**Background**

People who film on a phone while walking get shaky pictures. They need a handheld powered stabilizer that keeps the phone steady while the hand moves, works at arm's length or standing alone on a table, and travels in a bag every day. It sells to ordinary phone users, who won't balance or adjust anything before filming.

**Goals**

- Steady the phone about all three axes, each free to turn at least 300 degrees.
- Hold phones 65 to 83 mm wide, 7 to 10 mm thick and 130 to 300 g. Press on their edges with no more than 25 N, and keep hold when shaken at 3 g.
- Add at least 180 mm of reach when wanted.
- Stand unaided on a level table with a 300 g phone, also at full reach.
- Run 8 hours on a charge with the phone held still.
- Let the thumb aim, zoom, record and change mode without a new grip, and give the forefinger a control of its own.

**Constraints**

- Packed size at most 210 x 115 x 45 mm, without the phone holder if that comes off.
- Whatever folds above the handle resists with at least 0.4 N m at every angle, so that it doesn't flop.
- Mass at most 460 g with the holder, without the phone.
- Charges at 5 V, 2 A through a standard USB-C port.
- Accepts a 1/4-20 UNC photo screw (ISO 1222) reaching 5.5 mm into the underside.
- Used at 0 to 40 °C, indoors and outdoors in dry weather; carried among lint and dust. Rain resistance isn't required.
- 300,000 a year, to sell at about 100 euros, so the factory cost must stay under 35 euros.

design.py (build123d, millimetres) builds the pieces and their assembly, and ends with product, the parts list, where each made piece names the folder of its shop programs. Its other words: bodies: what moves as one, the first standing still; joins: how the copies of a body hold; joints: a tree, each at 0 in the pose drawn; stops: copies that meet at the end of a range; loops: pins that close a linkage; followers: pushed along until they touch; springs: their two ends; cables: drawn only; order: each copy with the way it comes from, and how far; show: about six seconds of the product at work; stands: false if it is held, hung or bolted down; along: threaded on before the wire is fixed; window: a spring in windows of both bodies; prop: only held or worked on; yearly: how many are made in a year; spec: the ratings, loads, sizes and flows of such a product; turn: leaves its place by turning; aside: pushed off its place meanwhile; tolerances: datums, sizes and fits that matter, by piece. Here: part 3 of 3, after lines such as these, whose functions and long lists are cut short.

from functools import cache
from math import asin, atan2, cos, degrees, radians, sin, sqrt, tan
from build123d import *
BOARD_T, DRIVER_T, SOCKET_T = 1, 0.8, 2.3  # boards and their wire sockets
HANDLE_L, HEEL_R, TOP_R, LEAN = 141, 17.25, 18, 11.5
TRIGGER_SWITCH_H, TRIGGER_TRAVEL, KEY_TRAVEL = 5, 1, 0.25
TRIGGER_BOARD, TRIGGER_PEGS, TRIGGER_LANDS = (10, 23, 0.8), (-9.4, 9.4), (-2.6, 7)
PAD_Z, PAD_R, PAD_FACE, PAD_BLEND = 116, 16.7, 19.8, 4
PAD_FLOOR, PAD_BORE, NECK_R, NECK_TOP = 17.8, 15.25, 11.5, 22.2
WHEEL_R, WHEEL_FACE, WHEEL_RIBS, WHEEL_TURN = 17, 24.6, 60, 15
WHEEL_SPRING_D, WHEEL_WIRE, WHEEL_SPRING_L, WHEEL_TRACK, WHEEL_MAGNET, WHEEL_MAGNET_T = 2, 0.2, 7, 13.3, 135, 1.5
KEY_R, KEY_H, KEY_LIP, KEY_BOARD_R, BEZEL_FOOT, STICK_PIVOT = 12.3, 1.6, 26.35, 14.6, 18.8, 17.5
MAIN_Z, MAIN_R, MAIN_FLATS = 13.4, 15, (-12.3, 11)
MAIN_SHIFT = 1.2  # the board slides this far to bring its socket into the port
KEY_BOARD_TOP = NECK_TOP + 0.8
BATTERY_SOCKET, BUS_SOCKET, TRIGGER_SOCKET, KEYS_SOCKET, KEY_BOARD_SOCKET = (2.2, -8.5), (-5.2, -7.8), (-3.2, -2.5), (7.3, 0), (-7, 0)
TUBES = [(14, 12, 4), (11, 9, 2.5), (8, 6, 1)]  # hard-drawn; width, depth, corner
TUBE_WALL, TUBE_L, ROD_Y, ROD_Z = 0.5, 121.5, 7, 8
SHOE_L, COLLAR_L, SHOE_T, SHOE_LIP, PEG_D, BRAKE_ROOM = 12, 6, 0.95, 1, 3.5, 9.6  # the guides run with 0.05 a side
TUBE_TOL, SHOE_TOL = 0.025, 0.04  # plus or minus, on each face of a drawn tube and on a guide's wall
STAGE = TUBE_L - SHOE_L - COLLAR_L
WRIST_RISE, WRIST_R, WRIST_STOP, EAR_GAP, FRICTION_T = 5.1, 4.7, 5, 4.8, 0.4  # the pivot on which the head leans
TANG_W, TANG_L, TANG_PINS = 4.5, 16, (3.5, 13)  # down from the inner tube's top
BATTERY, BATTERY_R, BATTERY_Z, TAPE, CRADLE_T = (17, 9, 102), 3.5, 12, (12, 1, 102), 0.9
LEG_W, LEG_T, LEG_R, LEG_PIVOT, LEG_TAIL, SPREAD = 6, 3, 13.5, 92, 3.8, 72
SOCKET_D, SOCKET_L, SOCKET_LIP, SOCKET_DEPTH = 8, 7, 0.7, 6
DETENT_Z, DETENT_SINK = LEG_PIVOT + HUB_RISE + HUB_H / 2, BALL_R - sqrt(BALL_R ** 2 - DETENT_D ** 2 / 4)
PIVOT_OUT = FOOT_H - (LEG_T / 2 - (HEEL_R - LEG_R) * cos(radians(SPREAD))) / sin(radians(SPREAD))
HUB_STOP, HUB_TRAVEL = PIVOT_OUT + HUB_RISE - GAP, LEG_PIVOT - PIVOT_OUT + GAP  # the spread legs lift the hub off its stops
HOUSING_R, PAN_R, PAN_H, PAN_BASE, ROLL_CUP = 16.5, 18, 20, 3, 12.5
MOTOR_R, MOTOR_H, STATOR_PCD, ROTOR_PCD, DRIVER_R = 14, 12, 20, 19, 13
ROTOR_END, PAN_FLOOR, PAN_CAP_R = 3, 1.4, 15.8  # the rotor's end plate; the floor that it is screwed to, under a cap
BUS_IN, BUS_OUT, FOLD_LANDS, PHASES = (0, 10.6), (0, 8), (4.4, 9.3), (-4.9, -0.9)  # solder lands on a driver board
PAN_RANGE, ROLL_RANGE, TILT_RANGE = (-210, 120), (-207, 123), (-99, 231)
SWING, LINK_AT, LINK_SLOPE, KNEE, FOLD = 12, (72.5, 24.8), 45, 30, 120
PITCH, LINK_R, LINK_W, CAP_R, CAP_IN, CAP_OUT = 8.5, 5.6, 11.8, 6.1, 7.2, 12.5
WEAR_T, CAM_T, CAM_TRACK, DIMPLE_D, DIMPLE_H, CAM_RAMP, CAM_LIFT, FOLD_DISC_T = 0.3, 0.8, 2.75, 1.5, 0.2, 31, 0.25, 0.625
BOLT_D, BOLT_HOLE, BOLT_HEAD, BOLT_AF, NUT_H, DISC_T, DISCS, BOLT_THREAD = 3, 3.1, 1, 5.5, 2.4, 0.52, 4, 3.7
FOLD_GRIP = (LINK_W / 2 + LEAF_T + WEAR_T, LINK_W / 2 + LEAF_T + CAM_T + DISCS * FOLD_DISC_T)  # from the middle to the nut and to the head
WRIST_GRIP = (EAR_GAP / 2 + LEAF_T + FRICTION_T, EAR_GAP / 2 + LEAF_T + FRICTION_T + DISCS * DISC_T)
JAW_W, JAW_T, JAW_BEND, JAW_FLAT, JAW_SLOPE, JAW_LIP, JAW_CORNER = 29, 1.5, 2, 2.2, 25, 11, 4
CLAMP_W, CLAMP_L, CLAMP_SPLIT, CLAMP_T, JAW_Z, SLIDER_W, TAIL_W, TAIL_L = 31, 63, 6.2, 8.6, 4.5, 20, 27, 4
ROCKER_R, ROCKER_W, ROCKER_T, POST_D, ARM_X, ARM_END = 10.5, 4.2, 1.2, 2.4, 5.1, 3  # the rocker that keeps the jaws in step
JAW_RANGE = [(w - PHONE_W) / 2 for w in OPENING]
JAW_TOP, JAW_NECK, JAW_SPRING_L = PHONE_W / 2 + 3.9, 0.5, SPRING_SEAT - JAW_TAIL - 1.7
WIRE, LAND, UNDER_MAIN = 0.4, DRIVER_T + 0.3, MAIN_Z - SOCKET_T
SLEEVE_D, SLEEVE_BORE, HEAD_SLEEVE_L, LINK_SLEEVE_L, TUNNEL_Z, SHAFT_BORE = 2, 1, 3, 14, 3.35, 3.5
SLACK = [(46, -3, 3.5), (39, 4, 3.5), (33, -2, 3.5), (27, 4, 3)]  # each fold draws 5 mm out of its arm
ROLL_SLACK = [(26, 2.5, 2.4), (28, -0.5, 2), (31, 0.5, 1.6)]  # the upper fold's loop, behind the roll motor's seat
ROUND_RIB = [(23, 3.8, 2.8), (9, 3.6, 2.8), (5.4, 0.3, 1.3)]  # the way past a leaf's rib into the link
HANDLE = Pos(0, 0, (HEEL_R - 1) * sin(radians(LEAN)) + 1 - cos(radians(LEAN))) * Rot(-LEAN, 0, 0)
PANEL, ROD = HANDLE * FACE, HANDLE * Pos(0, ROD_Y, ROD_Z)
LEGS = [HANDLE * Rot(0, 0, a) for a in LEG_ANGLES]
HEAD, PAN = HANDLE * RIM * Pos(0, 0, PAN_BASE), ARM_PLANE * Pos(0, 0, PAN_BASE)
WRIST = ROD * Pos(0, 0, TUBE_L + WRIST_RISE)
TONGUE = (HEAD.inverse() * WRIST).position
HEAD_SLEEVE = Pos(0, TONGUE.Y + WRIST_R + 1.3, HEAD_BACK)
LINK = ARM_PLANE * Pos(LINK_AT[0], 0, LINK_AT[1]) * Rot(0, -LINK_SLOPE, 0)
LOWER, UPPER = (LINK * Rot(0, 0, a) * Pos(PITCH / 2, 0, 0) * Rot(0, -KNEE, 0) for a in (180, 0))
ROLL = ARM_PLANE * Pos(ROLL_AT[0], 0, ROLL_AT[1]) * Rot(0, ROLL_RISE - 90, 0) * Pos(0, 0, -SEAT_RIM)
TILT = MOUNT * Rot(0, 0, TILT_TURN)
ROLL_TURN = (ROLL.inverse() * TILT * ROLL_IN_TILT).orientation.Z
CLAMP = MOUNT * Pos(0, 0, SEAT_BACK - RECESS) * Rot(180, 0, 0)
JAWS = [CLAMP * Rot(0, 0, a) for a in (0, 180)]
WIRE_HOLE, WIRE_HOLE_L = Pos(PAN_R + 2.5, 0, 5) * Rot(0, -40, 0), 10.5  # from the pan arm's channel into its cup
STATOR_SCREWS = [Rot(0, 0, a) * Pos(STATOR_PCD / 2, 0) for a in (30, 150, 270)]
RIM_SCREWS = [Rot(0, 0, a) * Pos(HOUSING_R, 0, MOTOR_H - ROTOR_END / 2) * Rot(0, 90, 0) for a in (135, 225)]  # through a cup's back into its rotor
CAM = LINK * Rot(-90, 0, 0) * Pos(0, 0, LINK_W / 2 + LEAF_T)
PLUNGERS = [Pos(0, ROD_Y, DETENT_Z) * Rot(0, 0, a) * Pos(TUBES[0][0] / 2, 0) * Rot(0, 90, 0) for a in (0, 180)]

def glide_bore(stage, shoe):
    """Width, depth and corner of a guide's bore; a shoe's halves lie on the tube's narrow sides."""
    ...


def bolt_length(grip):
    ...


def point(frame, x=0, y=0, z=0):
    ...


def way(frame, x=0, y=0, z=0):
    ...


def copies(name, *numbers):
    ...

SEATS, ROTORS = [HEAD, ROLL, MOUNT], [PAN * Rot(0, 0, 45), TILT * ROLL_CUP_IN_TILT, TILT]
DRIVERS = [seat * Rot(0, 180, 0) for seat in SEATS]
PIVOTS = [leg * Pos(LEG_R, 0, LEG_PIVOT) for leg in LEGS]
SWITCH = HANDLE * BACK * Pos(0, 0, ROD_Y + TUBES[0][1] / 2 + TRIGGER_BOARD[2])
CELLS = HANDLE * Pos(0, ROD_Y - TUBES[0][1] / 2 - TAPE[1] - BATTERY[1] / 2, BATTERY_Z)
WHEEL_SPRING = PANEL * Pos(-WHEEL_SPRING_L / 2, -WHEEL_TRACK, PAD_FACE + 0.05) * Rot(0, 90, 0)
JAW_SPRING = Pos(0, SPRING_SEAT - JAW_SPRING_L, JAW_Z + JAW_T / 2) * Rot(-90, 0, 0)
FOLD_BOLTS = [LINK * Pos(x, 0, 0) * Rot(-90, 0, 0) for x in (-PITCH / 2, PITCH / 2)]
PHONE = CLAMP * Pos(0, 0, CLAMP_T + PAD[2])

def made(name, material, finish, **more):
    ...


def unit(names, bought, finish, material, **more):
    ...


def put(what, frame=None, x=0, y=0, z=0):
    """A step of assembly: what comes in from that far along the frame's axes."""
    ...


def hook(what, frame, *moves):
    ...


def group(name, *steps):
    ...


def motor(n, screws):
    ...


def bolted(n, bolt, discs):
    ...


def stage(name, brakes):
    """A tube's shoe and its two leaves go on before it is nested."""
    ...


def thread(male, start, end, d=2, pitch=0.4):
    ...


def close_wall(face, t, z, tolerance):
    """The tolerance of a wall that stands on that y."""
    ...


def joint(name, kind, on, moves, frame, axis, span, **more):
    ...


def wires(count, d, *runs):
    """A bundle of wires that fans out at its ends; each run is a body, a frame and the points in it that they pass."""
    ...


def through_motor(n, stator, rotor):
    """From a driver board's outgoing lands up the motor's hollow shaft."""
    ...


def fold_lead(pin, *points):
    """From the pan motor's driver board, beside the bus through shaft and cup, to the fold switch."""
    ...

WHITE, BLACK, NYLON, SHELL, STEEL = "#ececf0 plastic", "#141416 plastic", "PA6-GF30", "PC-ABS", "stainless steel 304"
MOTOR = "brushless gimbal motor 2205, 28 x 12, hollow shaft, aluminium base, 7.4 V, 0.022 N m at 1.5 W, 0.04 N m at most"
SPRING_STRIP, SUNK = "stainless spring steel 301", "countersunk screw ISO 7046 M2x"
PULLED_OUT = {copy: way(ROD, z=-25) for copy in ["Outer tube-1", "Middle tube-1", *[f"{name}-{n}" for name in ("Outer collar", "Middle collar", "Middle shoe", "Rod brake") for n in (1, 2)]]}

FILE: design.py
FOLDING = {"pan": 90 - SWING, "roll": -ROLL_TURN}  # the arm points back, and the lug faces the handle
ROCKER_RANGE = [degrees(asin(travel / ROCKER_R)) for travel in JAW_RANGE]
X, Y, Z, DOWN = (1, 0, 0), (0, 1, 0), (0, 0, 1), (0, 0, -1)
product = {
    "name": "Folding three-axis phone gimbal",
    "yearly": 300000,
    "stands": False,  # held in the hand; it stands only on its spread tripod
    "pieces": {
        **made("Front shell", SHELL, WHITE), **made("Rear shell", SHELL, WHITE), **made("Grip", "rubber EPDM", "#e2e2e6 rubber"),
        **made("Base", "zinc", "zinc"), **made("Cradle", NYLON, BLACK), **made("Trigger", SHELL, WHITE), **made("Zoom wheel", SHELL, WHITE),

        **made("Key ring", "PC", BLACK), **made("Bezel", SHELL, BLACK), **made("Stick cap", SHELL, "#2a2a2d plastic"),

        **made("Wheel spring", "spring steel", "steel"), **made("Jaw spring", "spring steel", "steel"),
        **made("Main board", "FR4", "green"), **made("Key board", "FR4", "black"), **made("Driver board", "FR4", "green"), **made("Trigger board", "FR4", "green"),
        **made("Outer tube", STEEL, "stainless steel"), **made("Middle tube", STEEL, "stainless steel"), **made("Inner tube", STEEL, "stainless steel"),
        **made("Outer collar", "acetal (POM)", WHITE), **made("Middle collar", "acetal (POM)", WHITE),
        **made("Middle shoe", "acetal (POM)", WHITE), **made("Inner shoe", "acetal (POM)", WHITE),
        **unit(["Rod brake"], "bowed leaf spring to order, strip 5 x 0.25, 1.3 high when free and 1 in place", "stainless steel", SPRING_STRIP, flexible=True),
        **made("Wrist ear", "steel C45", "blackened steel"), **made("Ear spacer", NYLON, BLACK), **made("Friction plate", SPRING_STRIP, "stainless steel"),
        **{name: piece | {"threads": [thread(True, (0, 0, -bolt_length(grip)), (0, 0, BOLT_THREAD - bolt_length(grip)), BOLT_D, 0.5)]}
           for bolt, grip in (("Hinge bolt", FOLD_GRIP), ("Wrist bolt", WRIST_GRIP)) for name, piece in made(bolt, "bolt steel 23MnB4", "blackened steel").items()},
        **made("Rod head", "zinc", "nickel"), **made("Hub", "zinc", "zinc"), **made("Leg", "aluminium 6061-T6", "aluminium"), **made("Foot", "TPU", WHITE),
        **made("Pan arm", NYLON, WHITE), **made("Pan cap", NYLON, WHITE), **made("Pan cover", NYLON, WHITE), **made("Roll arm", NYLON, WHITE), **made("Roll cover", NYLON, WHITE),
        **made("Tilt arm", NYLON, WHITE), **made("Tilt cover", NYLON, WHITE), **made("Mount", NYLON, WHITE),
        **made("Link", "zinc", "nickel"), **made("Leaf", "steel C45", "blackened steel"), **made("Hinge cap", "PC", BLACK),
        **made("Wear plate", SPRING_STRIP, "stainless steel"), **made("Cam plate", "stainless steel 420", "stainless steel"),
        **made("Pole plate", "steel DC01", "nickel"), **made("Rocker", "zinc", "zinc"),
        **made("Clamp body", NYLON, "#c8c6c4 plastic"), **made("Clamp plate", NYLON, "#c8c6c4 plastic"),
        **made("Jaw", "aluminium 5052-H32", "aluminium"), **made("Pad", "rubber EPDM", "#d8d6d2 rubber"),
        **unit(["Stator"], MOTOR, "dark grey paint", "aluminium", grams=17, threads=[thread(False, point(s), point(s, z=5)) for s in STATOR_SCREWS]),
        **unit(["Rotor"], MOTOR, "dark grey paint", "steel", grams=11,
               threads=[*[thread(False, point(s, z=MOTOR_H), point(s, z=MOTOR_H - ROTOR_END)) for s in PolarLocations(ROTOR_PCD / 2, 4)],
                        *[thread(False, point(s, z=MOTOR_R - HOUSING_R), point(s, z=-6)) for s in RIM_SCREWS]]),
        **unit(["Sensor magnet"], "ring magnet 10 x 6 x 1.5, N35, magnetised across its diameter", "chrome", "steel"),
        **unit(["Socket"], "closed-end knurled insert 1/4-20 UNC, 8 x 7", "nickel", "brass", threads=[thread(False, (0, 0, 0), (0, 0, SOCKET_DEPTH), 6.35, 1.27)]),
        **unit(["Plunger", "Plunger ball"], "press-fit ball plunger 3 x 4, 2 to 3.5 N", "stainless steel", "stainless steel"),
        **{name: {"bought": f"{SUNK}{length}", "finish": "zinc steel", "material": "steel", "threads": [thread(True, (0, 0, -1.2), (0, 0, -length))]}
           for name, length in (("Mount screw", 10), ("Rotor screw", 5))},
        **unit(["Key switch", "Key button"], "tact switch 3 x 2.5 x 1.6, 1.6 N", "black plastic", "PBT"),
        **unit(["Trigger switch", "Trigger button"], "long-travel surface-mount tact switch 6 x 6 x 5, 1 mm, 2.5 N", "black plastic", "PBT"),
        **unit(["Joystick", "Stick"], "two-axis joystick 10 x 10, 10k, self-centring", "black plastic", "PBT"),
        **unit(["Battery"], "lithium polymer battery 2S 7.7 V 1100 mAh 8.5 Wh with protection board and thermistor", "blue plastic", "lithium cell", grams=36),
        **unit(["Battery tape"], "double-sided foam tape 12 x 1", "black rubber", "foam"),
        **unit(["Head sleeve"], "silicone sleeve 2 x 1, 3 long", "black rubber", "silicone"), **unit(["Link sleeve"], "silicone sleeve 2 x 1, 14 long", "black rubber", "silicone"),
        **unit(["Grommet"], "silicone grommet 3.5 x 1", "black rubber", "silicone"),
        **unit(["Fold switch"], "reed switch 10 x 2.5 x 2.5 with leads", "black plastic", "PBT"),
        **unit(["Disc spring"], "disc spring DIN 2093 8 x 3.2 x 0.5, 0.7 high when free", "blackened steel", "spring steel"),
        **unit(["Fold disc"], "disc spring DIN 2093 8 x 3.2 x 0.5, 0.7 high when free and 0.625 in place", "blackened steel", "spring steel", flexible=True),
        **unit(["Pin"], "spring pin ISO 8752 1.5 x 10", "blackened steel", "spring steel", flexible=True),
        **unit(["Ear pin"], "spring pin ISO 8752 1.5 x 8", "blackened steel", "spring steel"),
        "Screw": {"bought": "TAPPING 1.7x5"}, "Shell screw": {"bought": "TAPPING 2x8"}, "Leaf screw": {"bought": "TAPPING 2x6"}, "Nut": {"bought": "ISO4032 M3"},
        "Motor screw": {"bought": "ISO7045 M2x8"}, "Pan screw": {"bought": "ISO7045 M2x4"},  # all M2 screws have a locking patch
        "Magnet": {"bought": "MAGNET 6x2"}, "Wheel magnet": {"bought": "MAGNET 2x1.5"}, "Fold magnet": {"bought": "MAGNET 5x2"},
        "Phone": {"bought": "smartphone 148 x 73 x 8", "finish": "aluminium", "material": "aluminium", "grams": 175, "prop": True},
        "Phone glass": {"bought": "smartphone 148 x 73 x 8", "finish": "#0a0a0c plastic", "material": "glass", "grams": 15, "prop": True},
    },
    "bodies": {
        "handle": ["Front shell-1"],
        "trigger": ["Trigger-1"],
        "trigger button": ["Trigger button-1"],
        "wheel": ["Zoom wheel-1", "Wheel magnet-1"],
        "keys": ["Key ring-1", *copies("Key button", 1, 2, 3, 4)],
        "stick": ["Stick-1", "Stick cap-1"],
        "hub": ["Hub-1", *copies("Plunger", 1, 2), *copies("Pin", 1, 2, 3)],
        **{f"ball {n}": [f"Plunger ball-{n}"] for n in (1, 2)},
        **{f"leg {n}": [f"Leg-{n}", f"Foot-{n}"] for n in (1, 2, 3)},
        "middle tube": ["Middle tube-1", *copies("Middle collar", 1, 2), *copies("Middle shoe", 1, 2), *copies("Rod brake", 1, 2)],
        "inner tube": ["Inner tube-1", *copies("Inner shoe", 1, 2), *copies("Rod brake", 3, 4), *copies("Wrist ear", 1, 2), "Ear spacer-1", *copies("Ear pin", 1, 2)],
        "head": ["Rod head-1", "Head sleeve-1", "Driver board-1", "Grommet-1", "Stator-1", *copies("Motor screw", 1, 2, 3), *copies("Friction plate", 1, 2, 3, 4), "Wrist bolt-1", *copies("Disc spring", 1, 2, 3, 4), "Nut-3"],
        "pan arm": ["Pan arm-1", "Pan cap-1", "Pan cover-1", "Rotor-1", "Sensor magnet-1", *copies("Pan screw", 1, 2, 3, 4), "Leaf-1", "Fold switch-1", *copies("Leaf screw", 1, 2)],
        "link": ["Link-1", "Link sleeve-1", *copies("Hinge cap", 1, 2), *copies("Wear plate", 1, 2, 3), *copies("Hinge bolt", 1, 2), *copies("Fold disc", *range(1, 9)), *copies("Nut", 1, 2)],
        "cam": ["Cam plate-1"],
        "roll arm": ["Roll arm-1", "Roll cover-1", "Leaf-2", "Fold magnet-1", *copies("Leaf screw", 3, 4), "Driver board-2", "Grommet-2", "Stator-2", *copies("Motor screw", 4, 5, 6)],
        "tilt arm": ["Tilt arm-1", "Tilt cover-1", *copies("Rotor", 2, 3), *copies("Sensor magnet", 2, 3), *copies("Rotor screw", 1, 2, 3, 4)],
        "mount": ["Mount-1", "Driver board-3", "Grommet-3", "Stator-3", *copies("Mount screw", 1, 2, 3), *copies("Pole plate", 1, 2), *copies("Magnet", 1, 2, 3, 4), "Clamp body-1", "Clamp plate-1",
                  *copies("Screw", 8, 9, 10, 11), *copies("Pad", 3, 4), *copies("Jaw spring", 1, 2)],
        "rocker": ["Rocker-1"],
        "phone": ["Phone-1", "Phone glass-1"],
        **{f"jaw {n}": [f"Jaw-{n}", f"Pad-{n}"] for n in (1, 2)},
    },
    "joins": [
        *[[a + "-1", b + "-1", "glue"] for a, b in [
            ("Grip", "Rear shell"), ("Battery tape", "Outer tube"), ("Battery", "Battery tape"), ("Cradle", "Battery"), ("Wheel magnet", "Zoom wheel"), ("Pan cap", "Pan arm"), ("Pan cover", "Pan arm"),
            ("Roll cover", "Roll arm"), ("Tilt cover", "Tilt arm"), ("Fold switch", "Pan cover"), ("Fold magnet", "Roll cover"), ("Stick cap", "Stick"),
            ("Head sleeve", "Rod head"), ("Link sleeve", "Link")]],
        *[[f"Sensor magnet-{n}", f"Rotor-{n}", "glue"] for n in (1, 2, 3)],
        *[[plunger, "Hub-1", "press"] for plunger in copies("Plunger", 1, 2)], ["Socket-1", "Base-1", "press"], *[[cap, "Link-1", "glue"] for cap in copies("Hinge cap", 1, 2)],
        *[[f"Pad-{n}", on, "glue"] for n, on in enumerate(["Jaw-1", "Jaw-2", "Clamp plate-1", "Clamp plate-1"], 1)],
        *[[switch, "Key board-1", "solder"] for switch in copies("Key switch", 1, 2, 3, 4)],
        ["Trigger switch-1", "Trigger board-1", "solder"], *[[f"Grommet-{n}", f"Driver board-{n}", "glue"] for n in (1, 2, 3)],
        *[[f"Pin-{n}", "Hub-1", "press"] for n in (1, 2, 3)], *[[f"Foot-{n}", f"Leg-{n}", "snap"] for n in (1, 2, 3)],
        *[[pin, on, "press"] for pin in copies("Ear pin", 1, 2) for on in ("Inner tube-1", *copies("Wrist ear", 1, 2))],
        *[[f"Nut-{n}", bolt, "glue"] for n, bolt in enumerate(["Hinge bolt-1", "Hinge bolt-2", "Wrist bolt-1"], 1)], ["Joystick-1", "Main board-1", "solder"],
        *[[magnet, on, how] for magnet in copies("Magnet", 1, 2, 3, 4) for on, how in (("Clamp body-1", "glue"), ("Pole plate-2", "magnet"))],
        *[[magnet, "Pole plate-1", "magnet"] for magnet in copies("Magnet", 1, 2, 3, 4)],  # the clamp peels off the mount by hand
    ],
    "joints": [
        # The motors hold by their current alone, and go limp when it is off
        joint("pan", "hinge", "head", "pan arm", PAN, Z, PAN_RANGE, holds_by=["Rotor-1", "Stator-1"]),
        joint("roll", "hinge", "roll arm", "tilt arm", ROLL, Z, ROLL_RANGE, holds_by=["Rotor-2", "Stator-2"]),
        joint("tilt", "hinge", "tilt arm", "mount", TILT, DOWN, TILT_RANGE, holds_by=["Stator-3", "Rotor-3"]),
        # The phone is taken off before folding; the two folds move in either order, and so do the rod's two stages
        joint("lower fold", "hinge", "pan arm", "link", LOWER, (0, -1, 0), [0, FOLD], holds_by=["Cam plate-1", "Leaf-1"], after=FOLDING),
        joint("upper fold", "hinge", "link", "roll arm", UPPER, Y, [0, FOLD], holds_by=["Leaf-2", "Cam plate-1"], after={**FOLDING, "tilt": -45, "lower fold": FOLD}),
        joint("cam", "slide", "link", "cam", CAM, Z, [0, CAM_LIFT]),  # while only one fold is out of its dimples it lifts at that end alone
        joint("lower rod", "slide", "handle", "middle tube", ROD, Z, [0, STAGE], holds_by=["Rod brake-1", "Outer tube-1"], after={"upper rod": STAGE}),
        joint("upper rod", "slide", "middle tube", "inner tube", ROD, Z, [0, STAGE], holds_by=["Rod brake-3", "Middle tube-1"]),
        joint("wrist", "hinge", "inner tube", "head", WRIST, X, [0, 90 - LEAN], holds_by=["Friction plate-1", "Wrist ear-1"], after={"upper rod": STAGE}),
        joint("tripod", "slide", "handle", "hub", HANDLE, DOWN, [0, HUB_TRAVEL], holds_by=["Plunger ball-1", "Plunger-1"], lifted=True),  # the sprung balls drag on the rod, and catch in it
        *[joint(f"ball {n}", "slide", "hub", f"ball {n}", HANDLE * at, Z, [0, DETENT_SINK], holds_by=[f"Plunger ball-{n}", f"Plunger-{n}"]) for n, at in enumerate(PLUNGERS, 1)],
        *[joint(f"leg {n}", "hinge", "hub", f"leg {n}", pivot, (0, -1, 0), [0, SPREAD], holds_by=[f"Leg-{n}", f"Pin-{n}"], after={"tripod": LEG_PIVOT - PIVOT_OUT}, lifted=True) for n, pivot in enumerate(PIVOTS, 1)],
        *[joint(f"jaw {n}", "slide", "mount", f"jaw {n}", jaw, Y, JAW_RANGE, after={"phone": 100}) for n, jaw in enumerate(JAWS, 1)],
        joint("rocker", "hinge", "mount", "rocker", CLAMP * Pos(0, 0, CLAMP_SPLIT), Z, ROCKER_RANGE, after={"phone": 100}),
        # A hand spreads the jaws before the phone goes in or comes out
        joint("phone", "slide", "mount", "phone", PHONE, (-1, 0, 0), [0, 100], comes_out=True, holds_by=["Phone-1", "Pad-1"]),
        joint("zoom", "hinge", "handle", "wheel", PANEL * Pos(0, 0, PAD_FACE), Z, [-WHEEL_TURN, WHEEL_TURN]),
        joint("trigger", "slide", "handle", "trigger", SWITCH, DOWN, [0, TRIGGER_TRAVEL], holds_by="hand"),
        joint("trigger button", "slide", "handle", "trigger button", SWITCH, DOWN, [0, TRIGGER_TRAVEL], holds_by=["Trigger button-1", "Trigger switch-1"]),
        # The key ring rocks on four buttons that each go straight down, and the stick swings on two axes; neither turns
        joint("keys", "ball", "handle", "keys", PANEL * Pos(0, 0, KEY_BOARD_TOP + KEY_H), Z, {"tilt": [-1, 1], "lean": [-1, 1], "turn": [-1, 1]}, holds_by=["Key button-1", "Key switch-1"]),
        joint("stick", "ball", "handle", "stick", PANEL * Pos(0, 0, STICK_PIVOT), Z, {"tilt": [-10, 10], "lean": [-10, 10], "turn": [-1, 1]}, holds_by=["Stick-1", "Joystick-1"]),
    ],
    "stops": [{"joint": name, "at": at, "between": [a, b]} for name, ends, a, b in [
        ("pan", PAN_RANGE, "Pan arm-1", "Rod head-1"), ("roll", ROLL_RANGE, "Tilt arm-1", "Roll arm-1"), ("tilt", TILT_RANGE, "Mount-1", "Tilt arm-1"),
        ("lower fold", [0, FOLD], "Link-1", "Leaf-1"), ("upper fold", [0, FOLD], "Leaf-2", "Link-1"),
        ("lower rod", [0], "Middle tube-1", "Rear shell-1"), ("lower rod", [STAGE], "Middle shoe-1", "Outer collar-1"),
        ("upper rod", [0], "Rod head-1", "Rear shell-1"), ("upper rod", [STAGE], "Inner shoe-1", "Middle collar-1"), ("wrist", [0, 90 - LEAN], "Rod head-1", "Wrist ear-1"),
        ("tripod", [0], "Foot-1", "Front shell-1"), ("tripod", [HUB_TRAVEL], "Hub-1", "Front shell-1"),
        ("leg 1", [SPREAD], "Leg-1", "Front shell-1"), ("leg 2", [SPREAD], "Leg-2", "Rear shell-1"), ("leg 3", [SPREAD], "Leg-3", "Rear shell-1"),  # and each tail on the base
        ("jaw 1", JAW_RANGE, "Jaw-1", "Clamp body-1"), ("jaw 2", JAW_RANGE, "Jaw-2", "Clamp body-1"),
        ("zoom", [-WHEEL_TURN, WHEEL_TURN], "Zoom wheel-1", "Front shell-1"),
        ("trigger", [0], "Trigger-1", "Rear shell-1"), ("trigger", [TRIGGER_TRAVEL], "Trigger-1", "Trigger switch-1")] for at in ends],
    "loops": [{"between": [f"jaw {n}", "rocker"], "type": "slot", "at": point(jaw, ROCKER_R, 0, JAW_Z + JAW_T / 2), "axis": way(jaw, z=1), "along": way(jaw, x=1)} for n, jaw in enumerate(JAWS, 1)],
    "followers": [{"joint": "trigger button", "between": ["Trigger button-1", "Trigger-1"], "toward": -1},
                  {"joint": "cam", "between": ["Cam plate-1", "Leaf-1", "Leaf-2"], "toward": -1},
                  *[{"joint": f"ball {n}", "between": [f"Plunger ball-{n}", "Outer tube-1"], "toward": -1} for n in (1, 2)]],
    "springs": [
        *[{"copy": f"Jaw spring-{n}", "from": [f"jaw {n}", point(jaw * JAW_SPRING)], "to": ["mount", point(jaw * JAW_SPRING, z=JAW_SPRING_L)]} for n, jaw in enumerate(JAWS, 1)],
        *[{"copy": disc, "from": ["cam", point(at, z=FOLD_GRIP[1] - DISCS * FOLD_DISC_T)], "to": ["link", point(at, z=FOLD_GRIP[1] - (DISCS - 1) * FOLD_DISC_T)]}
          for disc, at in zip(copies("Fold disc", 1, 5), FOLD_BOLTS)],
        {"copy": "Wheel spring-1", "from": ["handle", point(WHEEL_SPRING)], "to": ["wheel", point(WHEEL_SPRING, z=WHEEL_SPRING_L)], "window": True},
    ],

    "cables": [
        *wires(3, 0.7, ("handle", CELLS, (2, -1, BATTERY[2]), (2, -2, BATTERY[2] + 3), (2, -5.5, BATTERY[2] + 2)), ("handle", PANEL, (*BATTERY_SOCKET, MAIN_Z - 1.8))),
        *wires(8, WIRE, ("handle", PANEL, (*KEY_BOARD_SOCKET, NECK_TOP - SOCKET_T), (-7, -1, 17.5), (-6, -5.5, 16), (0, -5.7, 15.7), (5.8, -5.7, 16), (7.3, -4.5, 17.1), (*KEYS_SOCKET, MAIN_Z + BOARD_T + SOCKET_T))),
        *wires(2, WIRE, ("handle", SWITCH, (*TRIGGER_LANDS, 0.3), (-7, 6, 0.8), (-11, 4, -2), (-12.5, 2, -13), (-10, 0.5, -22), (-5, 0.5, -24)), ("handle", PANEL, (*TRIGGER_SOCKET, UNDER_MAIN))),
        # The bus runs down beside the battery, up the rod, round the wrist and on from motor to motor.
        # In the rod it is a jacketed coil 3.5 across and 100 long that stretches to 310; at the wrist and the folds it lies in a braided sleeve
        *wires(4, WIRE, ("handle", PANEL, (*BUS_SOCKET, MAIN_Z - 0.3)), ("handle", HANDLE, (-7, -11, 112), (-7.5, -8, 117), (-7.7, -1, 117), (-7.7, 0.2, 112), (-7.7, 0.2, 12), (-7.6, 0.8, 9), (-6.6, 3.4, 6), (-4, 5.8, 4.2), (-1, ROD_Y, 4.2), (0, ROD_Y, 6.2)),
               ("handle", ROD, (0, 0, SHOE_L)), ("inner tube", ROD, (0, 0, TUBE_L - TANG_L - 7), (0, -1.9, TUBE_L - TANG_L - 0.5), (0, -1.9, TUBE_L - 0.5)),
               ("head", HEAD * Pos(TONGUE), (0, 1.8, -3.5), (0, 3.6, -1.5), (0, 4, 1), (0, 5.8, WRIST_STOP - 1)), ("head", HEAD * HEAD_SLEEVE, (0, 0, 0.2), (0, 0, HEAD_SLEEVE_L - 0.2)), ("head", DRIVERS[0], (*BUS_IN, LAND))),
        *wires(4, WIRE, *through_motor(0, "head", "pan arm"), ("pan arm", PAN, (2, 0, 13), (12.5, 0, 13)), ("pan arm", PAN * WIRE_HOLE, (0, 0, 7.5), (0, 0, 2)),
               ("pan arm", LOWER, *SLACK, *ROUND_RIB), ("link", LINK, *[(x * PITCH / 4, 0, TUNNEL_Z) for x in (-2, -1, 1, 2)]),
               ("roll arm", UPPER, *ROUND_RIB[::-1], *ROLL_SLACK), ("roll arm", DRIVERS[1], (4, 8, 7), (1, BUS_IN[1], 4), (*BUS_IN, LAND))),
        *fold_lead(-0.65, (12, 0), (4.5, 0)), *fold_lead(0.65, (12, -2), (-3, -3.5), (-4.5, -2.5), (-4.5, 0)),
        *wires(4, WIRE, *through_motor(1, "roll arm", "tilt arm"), ("tilt arm", TILT, (92, 0, 6.5), (82, 0, 11.4), (74, 0, 11.4), (20, 0, 12), (13, 0, 13), (2, 0, 13), (0, 0, MOTOR_H - 1)),
               ("mount", DRIVERS[2], (0, 0, 0), (0, 0, 1.2), (0, 1.5, 2.4), (0, 8, 2.5), (*BUS_IN, LAND))),
        *[lead for body, board in zip(("head", "roll arm", "mount"), DRIVERS) for lead in wires(3, WIRE, (body, board, (*PHASES, LAND), (-8, -2, 2.5), (-12, -3, 2), (-13.2, -3.3, 0.5), (-13, -3.3, -0.6)))],
    ],
    "tolerances": {
        **{f"{name} tube": close_wall(l / 2, -TUBE_WALL, TUBE_L / 2, TUBE_TOL) for name, (_, l, _) in zip(("Outer", "Middle", "Inner"), TUBES)},
        **{name: close_wall(glide_bore(n, shoe)[1] / 2, SHOE_T, COLLAR_L / 2 - 0.5, SHOE_TOL)
           for name, n, shoe in (("Outer collar", 0, False), ("Middle collar", 1, False), ("Middle shoe", 1, True), ("Inner shoe", 2, True))},
    },
    "spec": {"size": [120, 80, 310], "grams": 373, "mates": [["Socket-1", "1/4-20"]], "volts": 7.7, "watts": 0.85, "run_hours": 10,
             "loads": [{"on": "Clamp plate-1", "newtons": 3, "way": DOWN}]},
    # Each bus lead is soldered to one board before that is screwed down, and its bare end is threaded on as the pieces go together:
    # the pan board's two lead down the rod to the main board and through the hinge, the tilt board's along the tilt arm. The fold switch's leads go with the bus into the pan arm.
    # The last two are soldered through the roll arm's window, and the gimbal is tested before cap and covers close it
    "order": [
        group("wheel", put("Zoom wheel-1"), put("Wheel magnet-1", PANEL, z=10)),
        group("key board", put("Key board-1"), *[put([f"Key switch-{n}", f"Key button-{n}"], PANEL, z=10) for n in (1, 2, 3, 4)]),
        group("main board", put("Main board-1"), put(["Joystick-1", "Stick-1"], PANEL, z=15)),
        group("front", put("Front shell-1"), *[put(piece, PANEL, z=20) for piece in ("Wheel spring-1", "@wheel", "@key board", "Key ring-1", "Bezel-1")],
              put(copies("Screw", 1, 2), PANEL, z=-30), hook("@main board", PANEL, (-MAIN_SHIFT, 0, 0), (0, 0, -35)), put(copies("Screw", 3, 4), PANEL, z=-30), put("Stick cap-1", PANEL, z=15)),
        group("inner stage", put("Inner tube-1"), *stage("Inner", copies("Rod brake", 3, 4))),
        group("middle stage", put("Middle tube-1"), hook("Middle collar-1", ROD, (0, -0.6, 0), (0, 0, 15)), hook("Middle collar-2", ROD, (0, 0.6, 0), (0, 0, 15)),
              put("@inner stage", ROD, z=-140), *stage("Middle", copies("Rod brake", 1, 2))),
        group("head", put("Rod head-1"), put("Head sleeve-1", HEAD, z=15), *motor(1, copies("Motor screw", 1, 2, 3)), put(copies("Friction plate", 1, 2), HEAD, z=-15), put(copies("Wrist ear", 1, 2), ROD, z=-15),
              put(copies("Friction plate", 3, 4), HEAD, z=-15), *bolted(3, "Wrist bolt-1", copies("Disc spring", 1, 2, 3, 4)), put("Ear spacer-1", ROD, z=-20)),
        group("base", put("Base-1"), put("Socket-1", HANDLE, z=15)),
        group("trigger board", put("Trigger board-1"), put(["Trigger switch-1", "Trigger button-1"], SWITCH, z=10)),
        group("tripod", put("Hub-1"), *[step for n, leg in enumerate(LEGS, 1) for step in (put(f"Leg-{n}", leg, z=-20), put(f"Pin-{n}", leg, y=20))]),
        group("rod", put("Outer tube-1"), hook("Outer collar-1", ROD, (0, -0.6, 0), (0, 0, 15)), hook("Outer collar-2", ROD, (0, 0.6, 0), (0, 0, 15)),
              put("@middle stage", ROD, z=-140), put("@head", ROD, z=30), put(copies("Ear pin", 1, 2), ROD, x=15) | {"aside": PULLED_OUT},
              put("Battery tape-1", ROD, y=-20), put("Battery-1", ROD, y=-20), put("Cradle-1", ROD, y=-20), put("@tripod", ROD, z=-130),
              *[put([f"Plunger-{n}", f"Plunger ball-{n}"], HANDLE * at, z=15) for n, at in enumerate(PLUNGERS, 1)], put("@base", HANDLE, z=-20)),
        group("hinge", put("Link-1"), put("Link sleeve-1", LINK, x=20), put("Wear plate-1", CAM, z=15), put("Wear plate-2", CAM, z=-15), put("Leaf-1", LOWER, x=20), put("Leaf-2", UPPER, x=20),
              put("Cam plate-1", CAM, z=15), put("Wear plate-3", CAM, z=-15), *bolted(1, "Hinge bolt-1", copies("Fold disc", 1, 2, 3, 4)),
              *bolted(2, "Hinge bolt-2", copies("Fold disc", 5, 6, 7, 8)), put("Hinge cap-1", LINK, y=-15), put("Hinge cap-2", LINK, y=15)),
        group("pan cover", put("Pan cover-1"), put("Fold switch-1", LOWER, z=10)),
        group("roll cover", put("Roll cover-1"), put("Fold magnet-1", UPPER, z=10)),
        group("roll arm", put("Roll arm-1"), *motor(2, copies("Motor screw", 4, 5, 6))),
        group("mount", put("Mount-1"), put("Pole plate-1", CLAMP, z=10), *motor(3, copies("Mount screw", 1, 2, 3))),
        group("tilt arm", put("Tilt arm-1"), put("Tilt cover-1", TILT, z=-20), put("@mount", TILT, z=-25),
              *[put(f"Rotor screw-{n}", ROTORS[2] * screw, z=15) for n, screw in enumerate(RIM_SCREWS, 3)]),
        group("arms", put("@hinge"), put("Pan arm-1", LOWER, x=35), put(copies("Leaf screw", 1, 2), LOWER, z=-15), put("@roll arm", UPPER, x=35), put(copies("Leaf screw", 3, 4), UPPER, z=-15),
              put("@tilt arm", ROLL, z=25), *[put(f"Rotor screw-{n}", ROTORS[1] * screw, z=15) for n, screw in enumerate(RIM_SCREWS, 1)]),
        *[group(f"jaw {n}", put(f"Jaw-{n}"), put(f"Pad-{n}", jaw, y=-5, z=3)) for n, jaw in enumerate(JAWS, 1)],
        group("clamp", put("Clamp body-1"), put(copies("Magnet", 1, 2, 3, 4), CLAMP, z=15), put("Pole plate-2", CLAMP, z=15),
              put(["@jaw 1"], CLAMP, z=15), put(["@jaw 2"], CLAMP, z=15), put(copies("Jaw spring", 1, 2), CLAMP, z=15),
              put("Rocker-1", CLAMP, z=15), put("Clamp plate-1", CLAMP, z=20), put(copies("Screw", 8, 9, 10, 11), CLAMP, z=20), put(copies("Pad", 3, 4), CLAMP, z=20)),
        put("Rear shell-1"), put("Trigger-1", HANDLE, y=-30), put("@trigger board", HANDLE, y=-30), put("@rod", HANDLE, y=-45), put("@front", HANDLE, y=-45),
        put(copies("Shell screw", 1, 2), HANDLE, y=30), put(copies("Screw", 5, 6, 7), HANDLE, z=-15), put(copies("Foot", 1, 2, 3), HANDLE, z=-15),
        put("Grip-1", HANDLE, y=25), put("@arms", PAN, z=30), put(copies("Pan screw", 1, 2, 3, 4), PAN, z=15),
        put("Pan cap-1", PAN, z=15), put("@pan cover", PAN, z=-10), put("@roll cover", ROLL, z=-15), put("@clamp", CLAMP, z=30), put(["Phone-1", "Phone glass-1"], CLAMP, x=-100),
    ],
    "show": [
        {"move": {"jaw 1": JAW_RANGE[1]}, "seconds": 0.6},
        {"move": {"jaw 1": 0}, "seconds": 0.6},
        {"move": {"pan": 35, "stick.lean": 10}, "seconds": 1},
        {"move": {"pan": -35, "roll": 25, "stick.lean": -10}, "seconds": 1.2},
        {"move": {"pan": 0, "roll": 0, "tilt": 90, "stick.lean": 0, "zoom": WHEEL_TURN}, "seconds": 1.2},
        {"move": {"tilt": 0, "zoom": 0, "lower rod": STAGE, "upper rod": STAGE, "tripod": LEG_PIVOT - PIVOT_OUT}, "seconds": 1.5},
        {"move": {f"leg {n}": SPREAD for n in (1, 2, 3)}, "seconds": 0.8},
        {"move": {"pan": 100, "roll": -15, "wrist": 10}, "seconds": 1.2},
    ],
}
